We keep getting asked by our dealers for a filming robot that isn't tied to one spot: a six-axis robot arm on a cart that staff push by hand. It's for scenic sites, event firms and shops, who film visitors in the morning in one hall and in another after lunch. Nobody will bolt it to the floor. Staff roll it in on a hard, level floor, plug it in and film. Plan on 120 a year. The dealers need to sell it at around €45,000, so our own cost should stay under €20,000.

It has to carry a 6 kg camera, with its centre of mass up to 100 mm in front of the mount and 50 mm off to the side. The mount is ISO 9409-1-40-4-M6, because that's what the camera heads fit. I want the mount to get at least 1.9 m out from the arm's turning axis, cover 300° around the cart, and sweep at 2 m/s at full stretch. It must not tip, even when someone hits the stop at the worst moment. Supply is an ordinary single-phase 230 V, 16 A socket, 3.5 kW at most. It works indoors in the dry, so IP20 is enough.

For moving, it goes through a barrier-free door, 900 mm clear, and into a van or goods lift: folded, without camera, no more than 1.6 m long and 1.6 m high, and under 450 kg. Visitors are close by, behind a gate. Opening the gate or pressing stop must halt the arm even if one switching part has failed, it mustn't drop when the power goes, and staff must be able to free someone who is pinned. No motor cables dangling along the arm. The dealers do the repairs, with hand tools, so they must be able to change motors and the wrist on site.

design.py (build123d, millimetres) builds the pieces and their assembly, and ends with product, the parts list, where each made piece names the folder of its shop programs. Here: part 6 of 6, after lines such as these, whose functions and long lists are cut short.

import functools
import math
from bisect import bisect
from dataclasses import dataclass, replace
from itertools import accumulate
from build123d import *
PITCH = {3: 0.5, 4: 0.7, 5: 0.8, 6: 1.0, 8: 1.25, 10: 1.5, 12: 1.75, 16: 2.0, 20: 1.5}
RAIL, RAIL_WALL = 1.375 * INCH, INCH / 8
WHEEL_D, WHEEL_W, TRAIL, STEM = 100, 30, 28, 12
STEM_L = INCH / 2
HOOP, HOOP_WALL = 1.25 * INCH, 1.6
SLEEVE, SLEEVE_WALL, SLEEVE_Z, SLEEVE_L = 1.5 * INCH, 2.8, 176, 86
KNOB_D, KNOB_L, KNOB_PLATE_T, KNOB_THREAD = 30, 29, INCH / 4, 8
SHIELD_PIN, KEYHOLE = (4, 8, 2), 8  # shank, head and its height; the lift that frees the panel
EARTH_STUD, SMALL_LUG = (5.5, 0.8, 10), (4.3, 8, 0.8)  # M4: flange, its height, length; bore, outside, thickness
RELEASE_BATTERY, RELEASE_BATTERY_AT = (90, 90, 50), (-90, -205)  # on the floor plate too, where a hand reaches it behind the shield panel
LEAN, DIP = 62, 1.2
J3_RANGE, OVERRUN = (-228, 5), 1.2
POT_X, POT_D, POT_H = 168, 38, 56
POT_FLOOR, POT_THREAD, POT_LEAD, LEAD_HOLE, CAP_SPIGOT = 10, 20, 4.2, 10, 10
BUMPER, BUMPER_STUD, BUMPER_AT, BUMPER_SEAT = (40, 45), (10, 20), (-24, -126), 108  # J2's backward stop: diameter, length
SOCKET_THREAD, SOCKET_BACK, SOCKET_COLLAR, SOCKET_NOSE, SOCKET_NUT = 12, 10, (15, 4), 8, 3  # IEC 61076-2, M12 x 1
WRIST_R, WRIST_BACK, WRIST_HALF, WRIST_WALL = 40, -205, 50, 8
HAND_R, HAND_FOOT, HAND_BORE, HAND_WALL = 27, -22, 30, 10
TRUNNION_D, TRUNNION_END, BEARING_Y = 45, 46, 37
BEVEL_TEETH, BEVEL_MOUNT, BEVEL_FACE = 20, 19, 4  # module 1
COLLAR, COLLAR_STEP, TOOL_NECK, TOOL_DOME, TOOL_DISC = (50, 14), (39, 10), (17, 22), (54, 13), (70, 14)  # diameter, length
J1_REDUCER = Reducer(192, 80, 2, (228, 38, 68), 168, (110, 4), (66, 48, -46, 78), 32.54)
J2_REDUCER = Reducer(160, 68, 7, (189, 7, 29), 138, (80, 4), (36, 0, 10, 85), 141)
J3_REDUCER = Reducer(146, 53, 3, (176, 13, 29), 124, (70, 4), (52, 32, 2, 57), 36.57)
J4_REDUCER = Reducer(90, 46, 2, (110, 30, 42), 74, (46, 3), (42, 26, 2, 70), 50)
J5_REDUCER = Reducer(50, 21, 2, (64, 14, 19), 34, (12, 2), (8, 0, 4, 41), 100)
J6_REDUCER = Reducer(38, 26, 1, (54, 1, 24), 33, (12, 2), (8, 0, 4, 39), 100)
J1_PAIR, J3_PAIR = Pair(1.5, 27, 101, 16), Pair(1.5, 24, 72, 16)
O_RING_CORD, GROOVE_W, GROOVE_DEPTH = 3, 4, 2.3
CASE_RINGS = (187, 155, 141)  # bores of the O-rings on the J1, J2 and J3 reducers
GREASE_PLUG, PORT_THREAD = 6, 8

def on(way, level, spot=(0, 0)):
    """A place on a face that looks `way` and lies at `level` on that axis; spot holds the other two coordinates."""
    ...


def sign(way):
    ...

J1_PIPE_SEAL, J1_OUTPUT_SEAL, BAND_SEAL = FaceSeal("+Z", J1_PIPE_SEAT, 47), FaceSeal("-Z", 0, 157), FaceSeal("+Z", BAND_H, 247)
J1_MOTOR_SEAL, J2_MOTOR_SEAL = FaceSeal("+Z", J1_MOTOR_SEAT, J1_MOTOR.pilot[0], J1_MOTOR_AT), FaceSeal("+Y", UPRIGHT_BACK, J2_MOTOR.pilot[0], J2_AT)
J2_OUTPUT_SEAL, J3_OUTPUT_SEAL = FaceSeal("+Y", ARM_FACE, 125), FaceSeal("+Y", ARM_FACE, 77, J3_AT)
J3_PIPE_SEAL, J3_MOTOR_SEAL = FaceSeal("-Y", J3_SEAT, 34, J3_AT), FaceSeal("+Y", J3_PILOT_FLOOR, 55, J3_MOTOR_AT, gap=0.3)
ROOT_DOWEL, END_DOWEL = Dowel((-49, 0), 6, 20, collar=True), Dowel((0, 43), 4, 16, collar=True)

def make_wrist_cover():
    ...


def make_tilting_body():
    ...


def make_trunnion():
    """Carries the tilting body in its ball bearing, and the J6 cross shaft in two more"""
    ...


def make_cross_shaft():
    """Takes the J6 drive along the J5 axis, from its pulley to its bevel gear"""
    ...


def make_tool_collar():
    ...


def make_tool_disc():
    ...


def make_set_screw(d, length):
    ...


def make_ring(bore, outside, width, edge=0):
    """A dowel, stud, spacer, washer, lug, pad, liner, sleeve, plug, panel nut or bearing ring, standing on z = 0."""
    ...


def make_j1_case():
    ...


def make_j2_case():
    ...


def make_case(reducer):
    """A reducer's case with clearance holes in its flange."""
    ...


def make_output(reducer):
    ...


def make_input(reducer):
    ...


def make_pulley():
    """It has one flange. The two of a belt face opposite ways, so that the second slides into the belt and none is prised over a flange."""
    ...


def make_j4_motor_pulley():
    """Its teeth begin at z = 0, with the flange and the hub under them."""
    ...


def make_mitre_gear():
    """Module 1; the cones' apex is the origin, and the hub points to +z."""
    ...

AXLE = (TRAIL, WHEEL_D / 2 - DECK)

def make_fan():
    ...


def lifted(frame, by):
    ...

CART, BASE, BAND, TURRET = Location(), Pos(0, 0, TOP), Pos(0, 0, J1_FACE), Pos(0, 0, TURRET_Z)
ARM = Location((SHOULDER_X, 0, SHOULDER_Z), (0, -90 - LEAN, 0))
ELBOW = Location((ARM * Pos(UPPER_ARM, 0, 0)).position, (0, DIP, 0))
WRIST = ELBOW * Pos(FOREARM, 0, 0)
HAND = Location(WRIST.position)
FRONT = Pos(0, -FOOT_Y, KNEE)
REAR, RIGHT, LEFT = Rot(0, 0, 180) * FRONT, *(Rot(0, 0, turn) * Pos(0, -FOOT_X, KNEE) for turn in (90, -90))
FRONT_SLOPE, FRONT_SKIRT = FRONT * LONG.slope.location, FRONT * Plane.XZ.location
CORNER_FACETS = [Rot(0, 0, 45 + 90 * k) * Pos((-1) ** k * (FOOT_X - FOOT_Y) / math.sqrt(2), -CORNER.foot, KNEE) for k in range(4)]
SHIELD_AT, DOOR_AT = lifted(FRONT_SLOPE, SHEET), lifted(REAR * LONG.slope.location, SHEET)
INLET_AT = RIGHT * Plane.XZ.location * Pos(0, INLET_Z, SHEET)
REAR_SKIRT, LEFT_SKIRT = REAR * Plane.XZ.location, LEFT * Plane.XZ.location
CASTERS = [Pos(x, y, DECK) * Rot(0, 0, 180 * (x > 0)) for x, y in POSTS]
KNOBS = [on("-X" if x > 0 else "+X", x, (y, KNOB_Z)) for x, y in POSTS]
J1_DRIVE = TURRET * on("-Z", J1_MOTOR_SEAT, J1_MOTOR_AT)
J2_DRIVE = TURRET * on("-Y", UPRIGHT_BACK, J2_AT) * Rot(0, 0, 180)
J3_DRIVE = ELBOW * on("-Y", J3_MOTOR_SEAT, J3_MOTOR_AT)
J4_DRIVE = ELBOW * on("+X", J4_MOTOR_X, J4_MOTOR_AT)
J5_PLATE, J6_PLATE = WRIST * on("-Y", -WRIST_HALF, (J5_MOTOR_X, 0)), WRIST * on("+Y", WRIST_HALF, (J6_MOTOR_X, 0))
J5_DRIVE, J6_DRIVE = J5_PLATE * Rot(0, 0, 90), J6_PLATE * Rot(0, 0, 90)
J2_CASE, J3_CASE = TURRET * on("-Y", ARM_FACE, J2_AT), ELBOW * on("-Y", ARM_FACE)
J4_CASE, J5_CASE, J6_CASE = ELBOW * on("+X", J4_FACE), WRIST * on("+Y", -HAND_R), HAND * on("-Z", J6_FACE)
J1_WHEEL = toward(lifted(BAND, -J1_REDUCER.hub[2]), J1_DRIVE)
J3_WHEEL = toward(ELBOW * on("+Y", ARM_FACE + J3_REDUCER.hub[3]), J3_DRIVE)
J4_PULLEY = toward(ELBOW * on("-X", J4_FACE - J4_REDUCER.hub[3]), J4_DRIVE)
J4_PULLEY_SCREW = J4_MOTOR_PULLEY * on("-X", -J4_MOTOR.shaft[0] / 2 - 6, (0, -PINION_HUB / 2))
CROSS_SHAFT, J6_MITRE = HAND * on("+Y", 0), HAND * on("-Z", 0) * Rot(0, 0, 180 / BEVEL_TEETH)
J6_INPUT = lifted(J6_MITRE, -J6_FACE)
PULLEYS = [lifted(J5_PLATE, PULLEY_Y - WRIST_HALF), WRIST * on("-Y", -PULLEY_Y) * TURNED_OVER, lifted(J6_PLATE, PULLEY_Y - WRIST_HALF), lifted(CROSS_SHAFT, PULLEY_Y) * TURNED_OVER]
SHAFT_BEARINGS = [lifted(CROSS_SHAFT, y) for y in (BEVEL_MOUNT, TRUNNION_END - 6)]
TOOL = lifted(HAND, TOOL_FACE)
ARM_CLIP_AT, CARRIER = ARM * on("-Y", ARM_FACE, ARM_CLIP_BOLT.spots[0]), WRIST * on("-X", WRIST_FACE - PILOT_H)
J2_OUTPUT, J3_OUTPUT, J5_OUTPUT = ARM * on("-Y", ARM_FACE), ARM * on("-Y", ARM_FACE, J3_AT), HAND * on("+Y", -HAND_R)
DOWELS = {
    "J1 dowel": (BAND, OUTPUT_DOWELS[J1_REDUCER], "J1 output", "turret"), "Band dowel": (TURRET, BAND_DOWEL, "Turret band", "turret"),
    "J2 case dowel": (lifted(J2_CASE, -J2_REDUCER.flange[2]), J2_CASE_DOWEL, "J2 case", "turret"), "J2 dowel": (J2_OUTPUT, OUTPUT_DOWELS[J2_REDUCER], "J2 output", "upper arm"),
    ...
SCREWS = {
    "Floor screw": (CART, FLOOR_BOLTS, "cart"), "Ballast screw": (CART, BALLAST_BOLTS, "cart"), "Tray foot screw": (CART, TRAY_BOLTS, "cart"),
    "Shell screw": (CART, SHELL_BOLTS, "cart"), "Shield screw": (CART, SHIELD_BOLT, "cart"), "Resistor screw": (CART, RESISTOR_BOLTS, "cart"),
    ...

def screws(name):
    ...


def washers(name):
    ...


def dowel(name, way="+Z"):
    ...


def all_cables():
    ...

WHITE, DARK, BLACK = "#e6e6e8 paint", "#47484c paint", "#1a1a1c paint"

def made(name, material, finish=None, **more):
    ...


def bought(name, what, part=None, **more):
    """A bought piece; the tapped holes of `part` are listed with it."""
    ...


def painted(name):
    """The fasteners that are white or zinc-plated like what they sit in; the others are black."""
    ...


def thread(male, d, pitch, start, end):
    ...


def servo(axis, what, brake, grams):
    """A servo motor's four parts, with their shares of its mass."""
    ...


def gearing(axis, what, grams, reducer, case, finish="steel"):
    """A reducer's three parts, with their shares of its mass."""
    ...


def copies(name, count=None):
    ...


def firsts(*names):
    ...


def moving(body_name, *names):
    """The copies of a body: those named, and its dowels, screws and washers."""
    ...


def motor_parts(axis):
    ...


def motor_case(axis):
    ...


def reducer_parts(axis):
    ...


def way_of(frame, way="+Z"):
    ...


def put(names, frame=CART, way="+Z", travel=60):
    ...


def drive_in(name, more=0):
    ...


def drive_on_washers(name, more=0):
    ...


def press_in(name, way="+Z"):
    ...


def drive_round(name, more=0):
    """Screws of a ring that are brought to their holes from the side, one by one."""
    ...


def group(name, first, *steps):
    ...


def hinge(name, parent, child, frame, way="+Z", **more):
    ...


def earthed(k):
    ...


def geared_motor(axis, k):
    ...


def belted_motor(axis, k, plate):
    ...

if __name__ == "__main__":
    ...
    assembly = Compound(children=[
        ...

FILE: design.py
        *[WRIST * on(way, sign(way) * WRIST_HALF) * make_wrist_cover() for way in ("-Y", "+Y")],  # Wrist cover
        *screws("Near cover screw"),  # Near cover screw
        *screws("Far cover screw"),  # Far cover screw
        J5_CASE * make_case(J5_REDUCER),  # J5 case-1
        J5_OUTPUT * make_output(J5_REDUCER),  # J5 output-1
        J5_CASE * Rot(0, 0, 180) * make_input(J5_REDUCER),  # J5 input-1
        *screws("J5 case screw"),  # J5 case screw
        HAND * make_tilting_body(),  # Tilting body-1
        *screws("J5 output screw"),  # J5 output screw
        dowel("J5 dowel"),  # J5 dowel-1
        lifted(CROSS_SHAFT, HAND_R) * make_trunnion(),  # Trunnion-1
        *screws("Trunnion screw"),  # Trunnion screw
        lifted(CROSS_SHAFT, BEARING_Y) * make_ring(TRUNNION_D, 51.4, 7, 0.3),  # J5 bearing inner ring-1
        lifted(CROSS_SHAFT, BEARING_Y) * make_ring(51.5, 58, 7, 0.3),  # J5 bearing outer ring-1
        CROSS_SHAFT * make_cross_shaft(),  # Cross shaft-1
        *[at * make_ring(8, 11.5, 6) for at in SHAFT_BEARINGS],  # Shaft bearing inner ring
        *[at * make_ring(12, 19, 6) for at in SHAFT_BEARINGS],  # Shaft bearing outer ring
        *[at * make_mitre_gear() for at in (CROSS_SHAFT, J6_MITRE)],  # Mitre gear
        *[at * on("+X", 7.5, (0, BEVEL_MOUNT - 4)) * make_set_screw(3, 4) for at in (CROSS_SHAFT, J6_MITRE)],  # Mitre screw
        J6_CASE * make_case(J6_REDUCER),  # J6 case-1
        J6_CASE * make_output(J6_REDUCER),  # J6 output-1
        J6_INPUT * make_input(J6_REDUCER),  # J6 input-1
        *screws("J6 case screw"),  # J6 case screw
        J6_CASE * make_tool_collar(),  # Tool collar-1
        *screws("Collar screw"),  # Collar screw
        dowel("J6 dowel"),  # J6 dowel-1
        TOOL * make_tool_disc(),  # Tool disc-1
        *screws("Tool screw"),  # Tool screw
        *washers("Tool screw"),  # Tool washer
        TOOL * on("+X", TOOL_DISC[0] / 2 + 2.5, (0, 5)) * make_set_screw(5, 25),  # Lock screw-1
    ])

    STEEL, SHEET_STEEL, CAST_ALLOY, ALLOY, GEAR_STEEL = "mild steel S235", "steel DC01", "aluminium A356", "aluminium 6061-T6", "case-hardening steel 16MnCr5"
    CASTER = "swivel caster 100 mm, polyurethane tread, M12 stem, 200 kg, with a side pedal that locks wheel and swivel"
    CASTER_COPIES = {k: [f"Locking caster {part}-{k}" for part in ("stem", "fork", "wheel", "lever")] for k in range(1, 5)}
    PANEL_THREAD = [thread(True, 22, 1, (0, 0, 0), (0, 0, -14))]
    KNOB_TIP = (SLEEVE - HOOP) / 2 + KNOB_PLATE_T + 0.5
    J4_BALL_BEARING, J5_BEARING, FOUR = "ball bearing 6818-2RS, 90 x 115 x 13", "ball bearing 6809-2RS C3, 45 x 58 x 7", range(1, 5)
    FACETS = [("Front facet-1", FRONT), ("Rear facet-1", REAR), ("Left facet-1", LEFT), ("Right facet-1", RIGHT), *zip(copies("Corner facet", 4), CORNER_FACETS)]
    CLINCH_NUTS = copies("Clinch nut", 10)
    SWITCHGEAR = ["Power supply-1", "Safety relay-1", "Contactor-2", "Contactor-1", "Breaker-1"]
    LAMPS = [*copies("Green lamp", 3), "Fault lamp-1"]
    CONTROLS = firsts("Start button", "Selector", "Reset button")
    SOCKETS, PLUGS = ([*copies(f"Power {half}", 2), *copies(f"Encoder {half}", 2)] for half in ("socket", "plug"))
    SERVICE_UNITS = firsts(*copies("Signal socket", 3), "Network socket", "Antenna", "Brake selector", "Release button")

    product = {
        "name": "Six-axis filming arm on a hand-pushed cart",
        "yearly": 120,
        "pieces": {name: entry for table in (
            *(made(name, STEEL, WHITE) for name in ("Side rail", "End rail", "Corner rail", "Cross member", "Stringer", "Post", "Hoop sleeve", "Hoop leg", "Hoop corner",
                                                    "Hoop bar", "Floor plate", "Column", "Top plate", "Brace", "Shell tab", "Shield tab", "Knob plate")),
            made("Outrigger", "structural steel S355", WHITE), made("Ballast plate", STEEL, DARK), made("Keel plate", STEEL, DARK),
            made("Tray", STEEL, "zinc steel"), made("Crush tube", STEEL, WHITE), made("Shield pin", STEEL, WHITE),
            made("Clamp knob", "free-cutting steel 11SMnPb30", WHITE, threads=[thread(True, KNOB_THREAD, PITCH[KNOB_THREAD], (0, 0, 0), (0, 0, KNOB_TIP))]),
            *(made(name, SHEET_STEEL, WHITE) for name in ("Shell lid", "Front facet", "Rear facet", "Left facet", "Right facet", "Corner facet", "Shield panel", "Rear door")),
            made("Panel board", "FR4", "green plastic"), made("Brake board", "FR4", "green plastic"),
            made("Battery pot", ALLOY, WHITE, threads=[thread(False, POT_THREAD, PITCH[POT_THREAD], (0, 0, POT_H), (0, 0, POT_H - 13))]),
            made("Battery cap", ALLOY, "#8a8b8e paint", threads=[thread(True, POT_THREAD, PITCH[POT_THREAD], (0, 0, -CAP_SPIGOT), (0, 0, -3))]),
            made("Base", "ductile iron", WHITE), made("Turret band", "ductile iron", DARK), made("Duct cover", CAST_ALLOY, DARK),
            made("Index lug", "steel C45", "blackened steel"), made("Index pin", "alloy steel 42CrMo4", "blackened steel"), made("J3 stop", "steel C45", "zinc steel"),
            made("Stop bar", "structural steel S355", "zinc steel"), made("Harness plate", STEEL, WHITE), made("Plug carrier", "PA12", "grey plastic"),
            # The A356 castings come from the foundry solution-treated and aged (T6)
            *(made(name, CAST_ALLOY, WHITE) for name in ("Turret", "Cable duct", "Upper arm", "Elbow housing", "Motor cover", "Forearm", "Wrist body", "Wrist cover")),
            *(made(name, ALLOY, WHITE) for name in ("Elbow cover", "J4 housing", "J4 hub", "Tilting body")),
            *(made(name, ALLOY, "aluminium") for name in ("J4 bracket", "J4 pulley", "Trunnion")),
            made("J1 pipe", "steel C45", "steel"), made("J3 pipe", "steel C45", "steel"), made("J4 pipe", "free-cutting steel 11SMnPb30", "steel"),
            *(made(f"{axis} {gear}", GEAR_STEEL, "steel") for axis in ("J1", "J3") for gear in ("wheel", "pinion")),
            made("Motor plate", STEEL, "zinc steel"), made("Cross shaft", "alloy steel 42CrMo4", "steel"),
            made("Tool collar", ALLOY, BLACK), made("Tool disc", ALLOY, BLACK),
            servo("J1", "frame 130, 1 kW, 4.8 N m, to 3000 rpm", 2, 8200), servo("J2", "frame 130, 1.3 kW, 8 N m, to 3000 rpm", 5, 11000),
            servo("J3", "frame 80, 750 W, 2.4 N m, to 5000 rpm", 2.2, 3100), servo("J4", "frame 60, 400 W, 1.27 N m, to 6000 rpm", 1.3, 1600),
            *(servo(axis, "frame 40, 100 W, 0.32 N m, to 6000 rpm", 0.32, 600) for axis in ("J5", "J6")),
            gearing("J1", "hollow cycloidal reducer size 50C, 32.54:1, 490 N m, with main bearings and output seal", 14600, J1_REDUCER, make_j1_case(), "#d2d2d5 paint"),
            gearing("J2", "cycloidal reducer size 100N, 141:1, 1000 N m, with main bearings, output seal and input gear", 11200, J2_REDUCER, make_j2_case(), "#d2d2d5 paint"),
            gearing("J3", "hollow cycloidal reducer size 27C, 36.57:1, 265 N m, with main bearings and output seal", 7300, J3_REDUCER, make_case(J3_REDUCER), "#d2d2d5 paint"),
            gearing("J4", "hollow strain wave reducer size 25, 50:1, 39 N m, sealed, with crossed-roller bearing", 2100, J4_REDUCER, make_case(J4_REDUCER)),
            gearing("J5", "flat strain wave reducer size 17, 100:1, 16 N m, sealed, with crossed-roller bearing", 350, J5_REDUCER, make_case(J5_REDUCER)),
            gearing("J6", "flat strain wave reducer size 14, 100:1, 5.4 N m, sealed, with crossed-roller bearing", 350, J6_REDUCER, make_case(J6_REDUCER), "#d2d2d5 paint"),
            bought("Pulley", "timing pulley HTD 3M, 24 teeth, one flange, bore 8", make_pulley(), finish="aluminium", material="aluminium", grams=12),
            bought("J4 motor pulley", "timing pulley HTD 5M, 22 teeth, one flange, bore 14 with keyway", make_j4_motor_pulley(), finish="aluminium", material="aluminium", grams=32),
            bought("J4 belt", "timing belt HTD 260-5M-9", finish="black rubber", material="rubber", grams=9),
            bought("J4 bearing inner ring", J4_BALL_BEARING, finish="steel", material="steel", grams=130),
            bought("J4 bearing outer ring", J4_BALL_BEARING, finish="steel", material="steel", grams=150),
            bought("J5 belt", "timing belt HTD 300-3M-9", finish="black rubber", material="rubber", grams=7),
            bought("J6 belt", "timing belt HTD 450-3M-9", finish="black rubber", material="rubber", grams=10),
            bought("Mitre gear", "mitre gear module 1, 20 teeth, bore 8, hardened", make_mitre_gear(), finish="steel", material="steel", grams=18),
            bought("J5 bearing inner ring", J5_BEARING, finish="steel", material="steel", grams=18),
            bought("J5 bearing outer ring", J5_BEARING, finish="steel", material="steel", grams=22),
            bought("Shaft bearing inner ring", "BEARING 698"), bought("Shaft bearing outer ring", "BEARING 698"),
            *(bought(f"{name} O-ring", f"ORING {bore}x{O_RING_CORD}") for name, bore in (
                ("J1 pipe", J1_PIPE_SEAL.bore), ("J1 case", CASE_RINGS[0]), ("J1 output", J1_OUTPUT_SEAL.bore), ("Band", BAND_SEAL.bore), ("Motor", J1_MOTOR_SEAL.bore),
                ("J2 case", CASE_RINGS[1]), ("J2 output", J2_OUTPUT_SEAL.bore), ("J3 case", CASE_RINGS[2]), ("J3 output", J3_OUTPUT_SEAL.bore),
                ("J3 pipe", J3_PIPE_SEAL.bore), ("J3 motor", J3_MOTOR_SEAL.bore))),
            # The plugs' taper is drawn straight
            bought("Grease plug", "taper plug M6 x 1 with sealant", finish="zinc steel", material="steel", grams=1.1,
                   threads=[thread(True, GREASE_PLUG, PITCH[GREASE_PLUG], (0, 0, 0), (0, 0, -GREASE_PLUG))]),
            bought("J1 seal", "shaft seal DIN 3760 44 x 60 x 7 NBR", finish="black rubber", material="rubber NBR", grams=14),
            bought("J3 seal", "shaft seal DIN 3760 30 x 42 x 7 NBR", finish="black rubber", material="rubber NBR", grams=8),
            bought("Grommet", "slit cable grommet 34 x 17", finish="black rubber", material="rubber NBR", grams=10),
            bought("Elbow bung", "slit cable grommet 36 x 17", finish="black rubber", material="rubber NBR", grams=10),
            bought("J3 pipe grommet", "slit cable grommet 25 x 21", finish="black rubber", material="rubber NBR", grams=3.5),
            bought("J1 pipe liner", "plain bush 35 x 38 x 16", finish="white plastic", material="PA6", grams=3),
            bought("Eye liner", "plain bush 60 x 70 x 16", finish="white plastic", material="PA6", grams=18),
            *(entry for use, coding in (("Power", "M-coded, 5 poles and earth, 630 V 8 A"), ("Encoder", "A-coded, 8 poles, shielded, 30 V 2 A")) for entry in (
                bought(f"{use} socket", f"panel connector M12 with pins, {coding}", finish="steel", material="brass", grams=12,
                       threads=[thread(True, SOCKET_THREAD, 1, (0, 0, start), (0, 0, start + length)) for start, length in ((0, -SOCKET_BACK), (SOCKET_COLLAR[1], SOCKET_NOSE))]),
                bought(f"{use} plug", f"cable connector M12 with shrouded contacts, {coding}", finish="black plastic", material="PA6 V0", grams=12,
                       threads=[thread(False, SOCKET_THREAD, 1, (0, 0, 0), (0, 0, SOCKET_NOSE + 2))]))),
            bought("Socket nut", "panel nut M12 x 1", finish="steel", material="brass", grams=2, threads=[thread(False, SOCKET_THREAD, 1, (0, 0, 0), (0, 0, SOCKET_NUT))]),
            bought("Cable tie", "cable tie 3.6 x 140", finish="white plastic", material="PA6", grams=0.5),
            bought("Harness grommet", "cable grommet 48 mm, 20 long", finish="black rubber", material="rubber NBR", grams=12),
            bought("Lead grommet", "sleeve grommet 10 mm, 30 long", finish="black rubber", material="rubber NBR", grams=1.8),
            bought("Harness clip", "P-clip DIN 3016 28 x 15 with rubber lining", finish="zinc steel", material="steel", grams=24),
            *(bought(name, "nylon P-clip 17 x 12", finish="white plastic", material="PA6", grams=1.3) for name in ("Duct clip", "Arm clip")),
            bought("Arm clip spacer", "aluminium spacer 8 x 4.3 x 20", finish="aluminium", material="aluminium", grams=1.9),
            bought("Clip spacer", "steel spacer 12 x 6.4 x 6", finish="zinc steel", material="steel", grams=3.8),
            bought("Battery pad", "self-adhesive foam pad 14 x 3.5", finish="black rubber", material="foam", grams=0.1),
            bought("Buffer", "polyurethane buffer 22 x 40 x 60, 90 Shore A", finish="#2a2a2c plastic", material="TPU", grams=59),
            bought("Bumper", "polyurethane buffer 40 x 45, 90 Shore A, with stud M10", finish="#2a2a2c plastic", material="TPU", grams=90,
                   threads=[thread(True, BUMPER_STUD[0], PITCH[BUMPER_STUD[0]], (0, 0, 0), (0, 0, -BUMPER_STUD[1]))]),
            bought("Stop sleeve", "square polyurethane buffer sleeve 25 x 25 x 17", finish="#2a2a2c plastic", material="TPU", grams=5.8),
            bought("Stop dowel", "hardened dowel pin ISO 8734 8 m6 x 24", finish="steel", material="steel", grams=9.4),
            bought("Eye bolt", "lifting eye bolt DIN 580 M12", finish=WHITE, material="steel", grams=180, threads=[thread(True, 12, PITCH[12], (0, 0, 0), (0, 0, -20))]),
            bought("Locking caster stem", CASTER, finish="zinc steel", material="steel", grams=38, threads=[thread(True, STEM, PITCH[STEM], (0, 0, 0), (0, 0, STEM_L))]),
            bought("Locking caster fork", CASTER, finish=WHITE, material="steel", grams=250), bought("Locking caster lever", CASTER, finish=WHITE, material="steel", grams=27),
            bought("Locking caster wheel", CASTER, finish="black plastic", material="PA6", grams=240),
            bought("Large servo drive", "servo drive 230 V 1.5 kW, 8 A, 24 A peak, with DC link terminals, brake chopper and safe torque off", finish="dark grey plastic", material="PC", grams=1800),
            bought("Middle servo drive", "servo drive 230 V 750 W, 5.5 A, 17 A peak, with DC link terminals and safe torque off", finish="dark grey plastic", material="PC", grams=1200),
            bought("Small servo drive", "servo drive 230 V 400 W, 2.8 A, 10 A peak, with DC link terminals and safe torque off", finish="dark grey plastic", material="PC", grams=800),
            bought("Controller", "motion controller 24 V 25 W, six EtherCAT axes, 16 inputs and outputs, wireless network", finish="#30455f paint", material="aluminium", grams=1100),
            bought("Mains filter", "mains filter 250 V 20 A", finish="zinc steel", material="steel", grams=450),
            bought("Braking resistor", "braking resistor 40 ohm 200 W with thermal switch", finish="aluminium", material="aluminium", grams=480),
            bought("Release battery", "lithium iron phosphate battery 24 V 1 Ah, 2 A, with charger fed from 24 V", finish="grey plastic", material="PA6 V0", grams=600),
            bought("Mounting rail", "DIN rail EN 60715 35 x 7.5, 240 long", finish="zinc steel", material="steel", grams=85),
            bought("Breaker", "circuit breaker 2-pole 230 V C16, rail clip", finish="white plastic", material="PA6 V0", grams=240),
            bought("Contactor", "contactor 25 A, coil 24 V, rail clip", finish="grey plastic", material="PA6 V0", grams=480),
            bought("Safety relay", "two-channel safety relay 24 V with delayed contacts, rail clip", finish="yellow plastic", material="PA6 V0", grams=190),
            bought("Power supply", "power supply 230 V to 24 V 10 A 240 W with fuse, rail clip", finish="aluminium", material="aluminium", grams=800),
            bought("Fan", "fan 120 x 25, 24 V 4 W", make_fan(), finish="black plastic", material="PBT-GF30", grams=160),
            bought("Mains inlet", "locking mains connector 230 V 16 A with earth, IP65", finish="black plastic", material="PA6 V0", grams=140),
            bought("Start button", "lit push button 22 mm 24 V, green", finish="#19b955 plastic", material="PC", grams=30, threads=PANEL_THREAD),
            bought("Selector", "selector switch 22 mm 24 V, two places", finish="#3a3a3c plastic", material="PC", grams=30, threads=PANEL_THREAD),
            bought("Reset button", "lit push button 22 mm 24 V, blue", finish="#2f9be6 plastic", material="PC", grams=30, threads=PANEL_THREAD),
            bought("Stop button", "emergency stop switch 22 mm, 40 mm head, two breaking contacts", finish="#c81e1e plastic", material="PC", grams=55, threads=PANEL_THREAD),
            *(bought(name, what, finish="black plastic", material="PA6 V0", grams=25, threads=PANEL_THREAD) for name, what in (
                ("Signal socket", "panel socket M12, 8 poles, 24 V, in a 22 mm holder with cap"), ("Network socket", "panel socket RJ45 for 22 mm with cap"),
                ("Antenna", "stub antenna 2.4 and 5 GHz for 22 mm, with lead"), ("Brake selector", "rotary key switch 22 mm 24 V 2 A, two poles, six places and off, key free only at off"),
                ("Release button", "guarded push button 22 mm 24 V 2 A, hold to run, two contacts"))),
            bought("Stop collar", "emergency stop guard collar for 22 mm", finish="#e8a818 plastic", material="PC", grams=12),
            bought("Panel nut", "panel nut M22 x 1", finish="black plastic", material="PA6", grams=2, threads=[thread(False, 22, 1, (0, 0, 0), (0, 0, 5))]),
            bought("Key", "tactile switch 6 x 6 with 9 mm cap", finish="#d8d8da plastic", material="PA6", grams=1),
            bought("Green lamp", "light-emitting diode 5 mm green, 2 V 10 mA", finish="#58e070 plastic", material="PC", grams=0.3),
            bought("Fault lamp", "light-emitting diode 5 mm red in a dark lens, 2 V 10 mA", finish="#3a2424 plastic", material="PC", grams=0.3),
            bought("Encoder battery", "primary lithium battery 3.6 V 2/3 AA with pull tab, lead, plug and protection diode", finish="blue plastic", material="steel", grams=13),
            bought("Earth lug", "ring terminal M6 for the earth wire", finish="steel", material="copper", grams=1.2),
            bought("Bonding lug", "ring terminal M4 for the earth wire", finish="steel", material="copper", grams=0.3),
            bought("Earth stud", "weld stud ISO 13918 M4 x 10", finish="zinc steel", material="steel", grams=1.1, threads=[thread(True, 4, PITCH[4], (0, 0, EARTH_STUD[1]), (0, 0, EARTH_STUD[2]))]),
            bought("Spacer", "spacer 6 x 3.2 x 6", finish="white plastic", material="PA6", grams=0.1),
            # Screws on the arm are class 12.9; they, the set screws and the sleeves' nuts get thread locker, which isn't drawn
            *(bought(name, what, **painted(name)) for name, what in (
                ("Sleeve screw", "ISO7380 M6x50"), ("Sleeve nut", "ISO4035 M6"), ("Clinch nut", "CLINCH M4"), ("Earth nut", "ISO4032 M4"),
                ("Panel stud", "STUD M3x12"), ("Board nut", "ISO4032 M3"), ("Base dowel", "ISO2338 10x32"),
                ("Pinion screw", "ISO4026 M5x6"), ("Pulley screw", "ISO4026 M3x6"), ("Mitre screw", "ISO4026 M3x4"), ("Lock screw", "ISO4026 M5x25"),
                ("Buffer dowel", "ISO2338 6x50"), ("Tool washer", "ISO7089 M8"), ("J2 case washer", "ISO7089 M8"), ("J3 output washer", "ISO7089 M8"), ("Bracket washer", "ISO7089 M5"))),
            *(bought(name, f"hardened diamond locating pin {pin.d} x {pin.length}{' with collar' if pin.collar else ''}, shank m6, head g6", finish="steel", material="steel", grams=pin.grams)
              for name, pin in [("Root dowel", ROOT_DOWEL), ("Wrist dowel", END_DOWEL), *((name, row[1]) for name, row in DOWELS.items())]),
            *(bought(name, f"{bolts.standard} M{bolts.d}x{bolts.length}", **painted(name)) for name, (_, bolts, _) in SCREWS.items()),
        ) for name, entry in table.items()},
        "bodies": {
            "cart": moving("cart", "Side rail"),
            **{f"fork {k}": CASTER_COPIES[k][1::2] for k in FOUR}, **{f"wheel {k}": [CASTER_COPIES[k][2]] for k in FOUR},
            "turret": moving("turret", "J1 output", "Turret band", "Index lug", "Index pin", "J1 output O-ring", "Band O-ring", "Turret", "J1 seal", *copies("Grommet", 2), "Buffer", "Bumper",
                             *copies("Buffer dowel", 2), *motor_case("J1"), *motor_case("J2"), *copies("Motor O-ring", 2), *copies("Grease plug", 4)[1:], "J2 case", "J2 case O-ring",
                             "Cable duct", "Duct clip", "Duct cover"),
            "J1 input": moving("J1 input", "J1 input", "J1 wheel"), "J1 rotor": firsts("J1 rotor", "J1 pinion", "Pinion screw-1"),
            "upper arm": moving("upper arm", "J2 output", "Upper arm", "J3 pipe", "Elbow cover", "J3 output", "J2 output O-ring", "J3 output O-ring", "J3 pipe O-ring",
                                "J3 pipe grommet", "Eye liner", "Arm clip spacer", "Arm clip", "Harness plate", "Stop bar-2", "Stop sleeve-2"),
            "J2 rotor": firsts("J2 rotor", "J2 input"),
            "elbow": moving("elbow", "J3 case", "J3 case O-ring", "Elbow housing", "J3 seal", "Eye bolt", *motor_case("J3"), *motor_case("J4"), "J4 bracket", "Motor cover",
                            "J3 motor O-ring", *copies("Grease plug", 6)[4:], "J3 stop", *copies("Stop dowel", 2), "Elbow bung", "J4 belt", "J4 housing", "J4 case", "J4 bearing outer ring"),
            "J3 input": moving("J3 input", "J3 input", "J3 wheel"), "J3 rotor": firsts("J3 rotor", "J3 pinion", "Pinion screw-2"),
            "J4 input": moving("J4 input", "J4 input", "J4 pulley"), "J4 rotor": firsts("J4 rotor", "J4 motor pulley", "Pinion screw-3"),
            "forearm": moving("forearm", "J4 output", "J4 hub", "J4 pipe", "Forearm", "Root dowel", "Wrist body", "Wrist dowel", *copies("Motor plate", 2),
                              *motor_case("J5"), *motor_case("J6"), "J5 belt", "J6 belt", *copies("Wrist cover", 2), "J5 case", "J5 bearing outer ring",
                              "J4 bearing inner ring", "Plug carrier", *SOCKETS, *copies("Socket nut", 4), *PLUGS, "Cable tie"),
            "J5 rotor": firsts("J5 rotor", "Pulley-1", "Pulley screw-1"), "J5 input": firsts("J5 input", "Pulley-2", "Pulley screw-2"),
            "hand": moving("hand", "J5 output", "Tilting body", "Trunnion", "J5 bearing inner ring", *copies("Shaft bearing outer ring", 2), "J6 case"),
            "J6 rotor": firsts("J6 rotor", "Pulley-3", "Pulley screw-3"),
            "cross shaft": firsts("Cross shaft", *copies("Shaft bearing inner ring", 2), "Pulley-4", "Pulley screw-4", "Mitre gear-1", "Mitre screw-1"),
            "J6 input": firsts("J6 input", "Mitre gear-2", "Mitre screw-2"),
            "tool": moving("tool", "J6 output", "Tool collar", "Tool disc", "Lock screw"),
        },
        "joins": [
            # MIG fillet and butt welds on frame, pedestal and hoops; TIG corner welds on the shell
            *([f"Corner rail-{k}", f"{rail}-{n}", "weld"] for k, side, end in ((1, 1, 1), (2, 2, 1), (3, 2, 2), (4, 1, 2)) for rail, n in (("Side rail", side), ("End rail", end))),
            *([f"Cross member-{k}", f"Side rail-{n}", "weld"] for k in (1, 2) for n in (1, 2)),
            *([f"Stringer-{k}", f"{rail}-{(k + 1) // 2}", "weld"] for k in FOUR for rail in ("Cross member", "End rail")),
            *([f"Brace-{k}", f"Stringer-{n}", "weld"] for k in (1, 2) for n in (1, 2)),
            *([f"Outrigger-{k}", f"Side rail-{1 + (k in (2, 3))}", "weld"] for k in FOUR),
            *([f"{a}-{k}", f"{b}-{k}", "weld"] for k in FOUR for a, b in (("Post", "Outrigger"), ("Knob plate", "Hoop sleeve"), ("Shell tab", "Corner facet"), ("Hoop corner", "Hoop leg"))),
            *([f"Hoop corner-{k}", f"Hoop bar-{(k + 1) // 2}", "weld"] for k in FOUR),
            *([f"Column-{k}", plate, "weld"] for k in FOUR for plate in ("Floor plate-1", "Top plate-1")),
            *([name, "Shell lid-1", "weld"] for name, _ in FACETS),
            *([f"Corner facet-{k}", f"{side} facet-1", "weld"] for k, sides in zip(FOUR, (("Front", "Right"), ("Right", "Rear"), ("Rear", "Left"), ("Left", "Front"))) for side in sides),
            *([f"Crush tube-{k + shift}", f"{tube}-{k}", "weld"] for k in FOUR for shift, tube in ((0, "Post"), (4, "Hoop leg"))),
            *([pin, "Shield panel-1", "weld"] for pin in [*copies("Shield pin", 6), "Shield tab-1"]), ["Shield panel-1", "Front facet-1", "rests"],
            *([stud, sheet, "weld"] for stud, sheet in zip(copies("Earth stud", 3), firsts("Rear facet", "Rear door", "Shield panel"))),
            *([unit, "Mounting rail-1", "clamp"] for unit in SWITCHGEAR),
            *([nut, "Rear facet-1", "press"] for nut in CLINCH_NUTS[:6]), *([nut, "Right facet-1", "press"] for nut in CLINCH_NUTS[6:]),
            *([stud, "Front facet-1", "press"] for stud in copies("Panel stud", 4)),
            ["Harness grommet-1", "Top plate-1", "press"], ["Lead grommet-1", "Top plate-1", "press"],
            ["Cable tie-1", "Plug carrier-1", "tie"], ["Battery pad-1", "Battery cap-1", "glue"],
            *([part, "Panel board-1", "solder"] for part in copies("Key", 4) + LAMPS),
            # ISO 2338 dowels (m6 in H7), liners, grommets and the lip seals' rubber jackets are drawn at the size of their holes, without their oversize
            *([f"{dowel}-{k}", holder, "press"] for dowel, holder in (("Base dowel", "Top plate-1"), ("Stop dowel", "J3 case-1"), ("Grommet", "Turret-1"),
                                                                     ("Shaft bearing outer ring", "Trunnion-1"), ("Shaft bearing inner ring", "Cross shaft-1")) for k in (1, 2)),
            ["Index pin-1", "Index lug-1", "press"], ["J1 seal-1", "Turret-1", "press"], ["J3 seal-1", "Elbow housing-1", "press"],
            *([f"{name}-1", f"{holder}-1", "press"] for name, (_, _, holder, _) in DOWELS.items()),
            *([*firsts(part, holder), "press"] for part, holder in (
                ("Stop sleeve-1", "Stop bar-1"), ("Stop sleeve-2", "Stop bar-2"), ("Root dowel", "J4 hub"), ("Wrist dowel", "Wrist body"),
                ("Buffer dowel-1", "Turret"), ("Buffer dowel-2", "Turret"), ("Buffer", "Buffer dowel-1"), ("Buffer", "Buffer dowel-2"),
                ("J1 pipe liner", "J1 pipe"), ("Eye liner", "Upper arm"), ("J3 pipe grommet", "J3 pipe"), ("Elbow bung", "Elbow housing"),
                ("J4 bearing inner ring", "J4 hub"), ("J4 bearing outer ring", "J4 housing"))),
            ["J5 bearing inner ring-1", "Trunnion-1", "press"],
        ],
        # The six ranges are the controller's limits; J1's lies evenly about the cabinet's front. On an overrun the index pin meets the stop bar behind the base,
        # the upper arm its buffer (or, backward, its bumper), and an ear of the J3 stop the bar on the upper arm. The sleeves take a slow touch, and a crash bends the bar.
        # The controller also keeps the arm out of the space of the cart and its hoops, which single axes could reach
        "joints": [
            hinge("J1", "cart", "turret", BAND, range=[-260, 80]),
            hinge("J2", "turret", "upper arm", J2_CASE, "-Z", range=[LEAN - 85, LEAN + 120]),
            hinge("J3", "upper arm", "elbow", J3_CASE, "-Z", range=list(J3_RANGE)),
            hinge("J4", "elbow", "forearm", J4_CASE, range=[-180, 180]),
            hinge("J5", "forearm", "hand", HAND, "+Y", range=[DIP - 225, DIP + 45]),
            hinge("J6", "hand", "tool", J6_CASE, range=[-360, 360]),
            hinge("J1 input", "turret", "J1 input", J1_WHEEL), hinge("J1 rotor", "turret", "J1 rotor", J1_DRIVE, "-Z"), hinge("J2 rotor", "turret", "J2 rotor", J2_DRIVE, "-Z"),
            hinge("J3 input", "elbow", "J3 input", J3_WHEEL), hinge("J3 rotor", "elbow", "J3 rotor", J3_DRIVE, "-Z"),
            hinge("J4 input", "elbow", "J4 input", J4_PULLEY, "-Z"), hinge("J4 rotor", "elbow", "J4 rotor", J4_DRIVE),
            hinge("J5 input", "forearm", "J5 input", J5_CASE), hinge("J5 rotor", "forearm", "J5 rotor", J5_DRIVE, "-Z"),
            hinge("J6 input", "hand", "J6 input", J6_INPUT), hinge("cross shaft", "hand", "cross shaft", SHAFT_BEARINGS[0]), hinge("J6 rotor", "forearm", "J6 rotor", J6_DRIVE),
            *(hinge(f"swivel {k}", "cart", f"fork {k}", at) for k, at in zip(FOUR, CASTERS)),
            *(hinge(f"wheel {k}", f"fork {k}", f"wheel {k}", Location((at * on("-Y", 0, AXLE)).position), "+Y") for k, at in zip(FOUR, CASTERS)),
        ],

        "couples": [
            *({"follows": follower, "drive": axis, "ratio": -reducer.ratio, "between": [f"{axis} input-1", f"{axis} output-1"], "unit": True}
              for axis, follower, reducer in (("J1", "J1 input", J1_REDUCER), ("J2", "J2 rotor", J2_REDUCER), ("J3", "J3 input", J3_REDUCER),
                                              ("J4", "J4 input", J4_REDUCER), ("J5", "J5 input", J5_REDUCER), ("J6", "J6 input", J6_REDUCER))),
            *({"follows": f"{axis} rotor", "drive": f"{axis} input", "ratio": -pair.wheel / pair.pinion, "between": [f"{axis} pinion-1", f"{axis} wheel-1"]}
              for axis, pair in (("J1", J1_PAIR), ("J3", J3_PAIR))),
            {"follows": "J4 rotor", "drive": "J4 input", "between": ["J4 motor pulley-1", "J4 pulley-1"], "belt": "J4 belt-1"},
            {"follows": "J5 rotor", "drive": "J5 input", "between": ["Pulley-1", "Pulley-2"], "belt": "J5 belt-1"},
            {"follows": "cross shaft", "drive": "J6 input", "ratio": -1, "between": ["Mitre gear-1", "Mitre gear-2"]},
            {"follows": "J6 rotor", "drive": "cross shaft", "between": ["Pulley-3", "Pulley-4"], "belt": "J6 belt-1"},
        ],
        # Each rating is the lower of the reducer's own and of the motor's torque x the whole ratio x 0.8 (cycloidal) or 0.7 (strain wave).
        # The cart stands free, so J1 to J3 are slower than on an arm that is bolted down, and their peaks are the drives' current limits; J2 gains speed at 300 deg/s2 at most.
        # A stop is gentler than a start: the brakes of J1 to J3 are set to 2, 5 and 2.2 N m, half as much again as J2 and J3 need to hold, and the drives brake with no more.
        # With 6 kg, one axis that stops from full speed, even on mains loss, then keeps the floor's reaction within 325 mm of the middle; the wheels' line is 347 mm out.
        # Where two or three of them move at once, the controller halves their speeds, and shares that moment and the inlet's power among them.
        "drives": [{"joint": axis, "by": [f"{axis} stator-1", f"{axis} rotor-1"], "rated": rated, "peak": peak, "speed": speed, "brake": True, **({"with": "J5"} if axis == "J6" else {})}
                   for axis, rated, peak, speed in (("J1", 460, 600, 120), ("J2", 890, 900, 120), ("J3", 210, 420, 200), ("J4", 39, 98, 400), ("J5", 16, 37, 356), ("J6", 5.4, 19, 360))],
        "tools": [{"on": "Tool disc-1", "at": list(TOOL.position), "payload_kg": 6}],
        "rolls": {"along": [1, 0, 0], "wheels": [[f"wheel {k}", CASTER_COPIES[k][2]] for k in FOUR]},
        # Rails: 230 V 16 A from the inlet through the filter and the breaker, and on through both contactors in series to the two large drives (7.5 mm, 3 x 1.5 mm2);
        #   325 V DC link from these through all six drives, so that one chopper and the resistor (3.7 kW at 385 V) take what any axis gives back;
        #   24 V 10 A from the power supply, fed before the contactors, for controller, safety relay, brake board (5 A fuse), panel board, fan and the release battery's charger;
        #   3.6 V from the battery in its pot to the controller. This, the drives' own 24 V and their safe torque off go on beside the bus, drawn as one lead with it
        # Earth: from the inlet to the floor plate, and from there by a lead each to shell, door, shield panel and tray; the coat is masked under the lugs.
        #   The arm is earthed by the earth core of each motor cable. Door and shield panel come off only with a key, and all terminals behind them are finger-safe.
        # Motors J1 and J2 hang on the large drives (10 mm, 4 x 1.5 + 2 x 0.5 mm2), J3 on the middle one (7 mm), J4 to J6 on the small ones (5.5 and 5 mm).
        # Each brake has a channel of the brake board, and two cores in its motor's cable; each encoder has its own cable to its drive.
        # The stop button, a guard or remote stop and the pendant's enabling switch go to the safety relay in two channels. It brakes the drives, then takes their torque off,
        #   drops both contactors and takes the 24 V off the brake board; the blue button resets it.
        #   The braking resistor's thermal switch and the brake selector's second pole, which is closed only at off, lie in series with the stop button, each by its own lead:
        #   a hot resistor drops both contactors, and the relay cannot be reset until it has cooled and the selector is off.
        # The release button's first contact gives the brake board 24 V from the release battery, past the safety relay; the power supply only charges that battery. Its second is the only way from the selector's common to 0 V, so the one brake that is chosen opens only while the button is held.
        # The green button, the selector, the keys, the lamps, the trigger and network sockets and the antenna go to the controller.
        "cables": all_cables(),
        "order": [
            {"put": ["Side rail-1"]}, put(copies("Cross member", 2)), put("Side rail-2"), put(copies("Corner rail", 4)), put(copies("End rail", 2)), put(copies("Stringer", 4)),
            put(copies("Brace", 2)), put(copies("Outrigger", 4)), put(copies("Post", 4)), *(put(f"Crush tube-{k}", at, travel=40) for k, at in zip(FOUR, KNOBS)),
            group("pedestal", "Floor plate", put(copies("Column", 4)), put("Top plate")), put("@pedestal"), drive_in("Floor screw", RAIL),
            put("Harness grommet", travel=30), put(["Lead grommet", "Clip spacer"], way="-Z", travel=40), put("Harness clip", way="-Z"), drive_in("Harness clip screw"),
            put("Ballast plate-1", way="-Z"), put("Ballast plate-2", way="-Z"), put("Keel plate", way="-Z"), drive_in("Ballast screw"), put("Braking resistor"), drive_in("Resistor screw"),
            *(put(CASTER_COPIES[k], way="-Z", travel=20) for k in FOUR),
            group("tray", "Tray", put([*copies("Large servo drive", 2), "Middle servo drive", *copies("Small servo drive", 3), "Controller"], way="+Y"), drive_in("Drive screw"),
                  put(["Mains filter", "Mounting rail", "Bonding lug-4", *copies("Spacer", 6)], way="-Y"),
                  drive_in("Filter screw"), drive_in("Rail screw"), drive_in("Tray earth screw"),
                  put("Brake board", way="-Y"), drive_in("Board screw"), *(put(unit, way="-X", travel=260) for unit in SWITCHGEAR)),
            put("@tray", way="-Y", travel=460), drive_in("Tray foot screw"), drive_in("Tray top screw"), put(copies("Earth lug", 5)), drive_in("Earth screw"),
            put("Release battery"), {"put": copies("Release battery screw"), "path": [[0, 0, RELEASE_BATTERY[2] + 20], [0, -150, 0]]},  # from the front, over the battery
            group("shield", "Shield panel", put([*copies("Shield pin", 6), "Shield tab"], SHIELD_AT, "-Z", 15), *earthed(3)),
            group("front", "Front facet", put(copies("Panel stud", 4), FRONT_SLOPE, travel=15)),
            group("rear", "Rear facet", put(CLINCH_NUTS[:6], DOOR_AT, "-Z", 10)), group("right", "Right facet", put(CLINCH_NUTS[6:], INLET_AT, "-Z", 10)),
            group("panel board", "Panel board", put(copies("Key", 4) + LAMPS, FRONT_SLOPE, travel=15)),
            group("shell", "Shell lid", *(put(name, frame, "-Y") for name, frame in (("@front", FRONT), ("@rear", REAR), ("@right", RIGHT), ("Left facet", LEFT), *FACETS[4:])),
                  put(copies("Shell tab", 4), way="-Z", travel=20), *earthed(1), put(copies("Spacer", 10)[6:], FRONT_SLOPE, "-Z", 15),
                  put("@panel board", FRONT_SLOPE, "-Z", 15), put(copies("Board nut", 4), FRONT_SLOPE, "-Z", 8),
                  put(CONTROLS, FRONT_SLOPE), put(copies("Panel nut", 3), FRONT_SLOPE, "-Z", 45), put("Stop collar", FRONT_SKIRT), put("Stop button", FRONT_SKIRT),
                  put("Panel nut-4", FRONT_SKIRT, "-Z", 45), put("Mains inlet", INLET_AT), drive_in("Inlet screw"),
                  put(SERVICE_UNITS, LEFT_SKIRT), put(copies("Panel nut", 11)[4:], LEFT_SKIRT, "-Z", 45)),
            put("@shell", travel=440), drive_in("Lid screw"), drive_in("Shell screw"), put("Battery pot"), drive_in("Pot screw", POT_H), put("Encoder battery"),
            group("cap", "Battery cap", put("Battery pad", way="-Z", travel=10)), put("@cap", travel=20),
            {"put": ["@shield"], "path": [list(Vector(way_of(FRONT_SLOPE, way)) * travel) for way, travel in (("+Y", KEYHOLE), ("+Z", 60))]}, drive_in("Shield screw"),
            group("door", "Rear door", *earthed(2), put("Fan", DOOR_AT, "-Z"), drive_in("Fan screw")), put("@door", DOOR_AT), drive_in("Door screw"),
            put(copies("Base dowel", 2), travel=20), put("Base"), drive_in("Foot screw"), put("Stop bar-1", way="+Y"), drive_in("J1 bar screw"), put("Stop sleeve-1", travel=25),
            put("J1 pipe O-ring", travel=30), put("J1 pipe"), drive_in("J1 pipe screw"), put("J1 pipe liner", travel=20),
            group("J1 unit", reducer_parts("J1"), put("J1 case O-ring", way="-Z", travel=20), press_in("J1 dowel")), put("@J1 unit", travel=170), drive_in("J1 case screw"),
            group("band", "Turret band", put("J1 output O-ring", way="-Z", travel=20), put("Index lug", way="-Z"), drive_in("Lug screw"), put("Index pin", way="-Z", travel=20), press_in("Band dowel")),
            put("@band", travel=100), drive_in("J1 output screw"), put("J1 wheel"), drive_in("J1 wheel screw"), put("Band O-ring", travel=30),
            group("turret", "Turret", put("J1 seal", way="-Z", travel=40), put(copies("Grommet", 2), travel=20), put(copies("Buffer dowel", 2), way="-Y", travel=30), put("Buffer", way="-Y"),
                  put("Bumper", travel=25)),
            put("@turret"), *drive_round("Band screw", 9), put("Motor O-ring-1", travel=30), put("Motor O-ring-2", way="+Y", travel=20),
            group("J2 unit", reducer_parts("J2"), press_in("J2 dowel"), press_in("J2 case dowel", "-Z")),
            group("J3 bar", "Stop bar-2", put("Stop sleeve-2", ARM, "+X", 25)),
            group("upper arm", "Upper arm", put(["J2 output O-ring", "J3 output O-ring"], way="+Y", travel=20), put("J3 pipe O-ring", way="-Y", travel=110),
                  put("Eye liner", way="-Y", travel=25), put("@J2 unit", way="+Y"), drive_in("J2 output screw"), put("J2 case O-ring", way="+Y", travel=35),
                  put("@J3 bar", way="+Y"), drive_in("J3 bar screw")),
            put("@upper arm", way="-Y", travel=100), *drive_on_washers("J2 case screw"), put(motor_parts("J2"), way="+Y"), drive_in("J2 motor screw"),
            geared_motor("J1", 0), put("@J1 motor", travel=130), drive_in("J1 motor screw"), put("Grease plug-1", way="-X", travel=10), put(copies("Grease plug", 4)[1:], way="+Y", travel=10),
            group("J3 unit", reducer_parts("J3"), put("J3 wheel", J3_WHEEL), drive_in("J3 wheel screw"), put("J3 case O-ring", way="+Y", travel=40),
                  put(copies("Stop dowel", 2), way="-Y", travel=30), press_in("J3 dowel"), press_in("J3 case dowel", "-Z")),
            group("J4 unit", reducer_parts("J4"), put("J4 pulley", J4_PULLEY), drive_in("J4 pulley screw"), press_in("J4 dowel")),
            geared_motor("J3", 1),
            group("J4 drive", motor_parts("J4"), put("J4 motor pulley", J4_DRIVE), put("Pinion screw-3", J4_PULLEY_SCREW, travel=8), put("J4 bracket", J4_DRIVE), drive_in("J4 motor screw"),
                  put("J4 belt", J4_DRIVE, travel=20)),
            group("J4 hub", "J4 hub", put(["J4 bearing inner ring", "J4 bearing outer ring"], ELBOW, "-X", 25)),
            group("elbow", "Elbow housing", put("J3 seal", way="-Y"), put("@J3 unit", way="-Y"), drive_in("J3 case screw"),
                  put("J3 stop", way="-Y"), drive_in("J3 stop screw"),
                  drive_in("Pocket screw", 20), drive_in("Back screw"), put(["J3 motor O-ring", "Elbow bung"], way="+Y", travel=100),
                  put("@J3 motor", way="+Y", travel=130), drive_in("J3 motor screw"), put(copies("Grease plug", 6)[4:], way="+Y", travel=10),
                  put("@J4 drive", way="+Y", travel=130), put("J4 housing", ELBOW, "+X"), put("@J4 unit", ELBOW, "+X", 120), drive_in("J4 case screw"), *drive_on_washers("Bracket screw"),
                  put("Eye bolt", ELBOW, "-X", 25), put("@J4 hub", ELBOW, "+X"), drive_in("J4 output screw"), put("J4 pipe", ELBOW, "+X", 125), drive_in("J4 pipe screw"),
                  put("Root dowel", ELBOW, "+X", 15), put("Forearm", ELBOW, "+X"), *drive_round("Forearm screw")),
            put("@elbow", way="+Y"), *drive_on_washers("J3 output screw"), put("J3 pipe", way="-Y", travel=200), drive_in("J3 pipe screw"),
            put("J3 pipe grommet", way="-Y", travel=100),
            group("harness plate", "Harness plate", put("Arm clip spacer", way="-Y"), put("Arm clip", way="-Y"), drive_in("Arm clip screw")),
            put("@harness plate", way="+Y", travel=50), drive_in("Harness plate screw"),
            belted_motor("J5", 0, J5_PLATE), belted_motor("J6", 1, J6_PLATE),
            # The cross shaft takes its outer bearing first. A stepped sleeve then presses both home, with the inner bearing and the trunnion's nose on one anvil.
            group("cross shaft", "Cross shaft", put(["Shaft bearing inner ring-2", "Shaft bearing outer ring-2"], way="-Y", travel=45)),
            group("trunnion", "Trunnion", put(["J5 bearing inner ring", "J5 bearing outer ring"], way="-Y", travel=30),
                  put(["Shaft bearing inner ring-1", "Shaft bearing outer ring-1"], way="-Y", travel=15),
                  put("@cross shaft", way="+Y", travel=45), put("Mitre gear-1", way="-Y", travel=20), put("Mitre screw-1", CROSS_SHAFT, "+X", 8)),
            group("J6 unit", reducer_parts("J6"), put("Mitre gear-2", travel=20), put("Mitre screw-2", J6_MITRE, "+X", 8), press_in("J6 dowel")),
            group("J5 unit", reducer_parts("J5"), press_in("J5 dowel")),
            group("carrier", "Plug carrier", put(SOCKETS, CARRIER, travel=15), put(copies("Socket nut", 4), CARRIER, "-Z", 12)),
            group("wrist", "Wrist body", put("Wrist dowel", WRIST, "-X", 15), put("Tilting body", WRIST, "+X", 80), put("@J5 unit", way="-Y", travel=40),
                  drive_in("J5 case screw"), drive_in("J5 output screw"), put("@trunnion", way="+Y"), drive_in("Trunnion screw"), put("@J6 unit", way="-Z"), drive_in("J6 case screw"),
                  put("@J5 motor", way="-Y", travel=110), put("@J6 motor", way="+Y", travel=110), put("J5 belt", way="-Y", travel=20), put("J6 belt", way="+Y", travel=20),
                  put("Pulley-2", way="-Y", travel=20), put("Pulley screw-2", PULLEYS[1], "+X", 12), put("Pulley-4", way="+Y", travel=20), put("Pulley screw-4", PULLEYS[3], "+X", 12),
                  drive_in("J5 plate screw"), drive_in("J6 plate screw"), put("@carrier", CARRIER), drive_in("Carrier screw"),
                  put(PLUGS, CARRIER, travel=15), {"put": ["Cable tie-1"], "in_place": "tied"}),
            put("@wrist", ELBOW, "+X", 160), *drive_round("Wrist screw"),
            put("Cable duct", way="-Y"), drive_in("Duct screw"), put("Duct clip", way="-Y", travel=30), drive_in("Duct clip screw"),
            put("Duct cover", way="-Y"), drive_in("Duct cover screw"), put("Elbow cover", way="-Y"), drive_in("Elbow cover screw"),
            put("Motor cover", way="+Y", travel=80), drive_in("Motor cover screw"), put("Wrist cover-1", way="-Y"), drive_in("Near cover screw"), put("Wrist cover-2", way="+Y"), drive_in("Far cover screw"),
            put("Tool collar", way="-Z"), drive_in("Collar screw"), put("Tool disc", way="-Z"), *drive_on_washers("Tool screw"), put("Lock screw", way="+X", travel=30),
            *(group(f"sleeve {k}", f"Hoop sleeve-{k}", put(f"Knob plate-{k}", at)) for k, at in zip(FOUR, KNOBS)), *(put(f"@sleeve {k}") for k in FOUR),
            *(group(f"hoop {k}", f"Hoop bar-{k}", put([f"Hoop corner-{n}" for n in (2 * k - 1, 2 * k)], way="+X"), put([f"Hoop leg-{n}" for n in (2 * k - 1, 2 * k)], way="-Z"),
                    put([f"Crush tube-{n + 4}" for n in (2 * k - 1, 2 * k)], way="+X", travel=40)) for k in (1, 2)),
            put("@hoop 1", travel=80), put("@hoop 2", travel=80),
            *(step for k, at in zip(FOUR, KNOBS) for step in (put([f"Sleeve screw-{n}" for n in (k, k + 4)], at, "-Z", 50), put([f"Sleeve nut-{n}" for n in (k, k + 4)], at, travel=10),
                                                              put(f"Clamp knob-{k}", at, travel=15))),
        ],
        "show": [{"move": {"J2": 45, "J3": -70, "J5": -40}, "seconds": 1.5}, {"move": {"J1": -75, "J2": 80, "J3": -95, "J4": 35, "J5": -80, "J6": -90}, "seconds": 1.5},
                 {"move": {"J1": -175, "J2": 60, "J3": -120, "J4": -45, "J5": -20, "J6": 120}, "seconds": 2},
                 {"move": {"J1": 0, "J2": 0, "J3": 0, "J4": 0, "J5": 0, "J6": 0}, "seconds": 3}],
        # It works indoors: the reducers' grease is sealed in, but the covers have no gaskets. The mitre gears run in grease inside the tilting body.
        "spec": {"grams": 330000, "volts": 230, "watts": 3500, "ip": 20, "mates": [["Tool disc-1", "PCD 40"]]},
    }
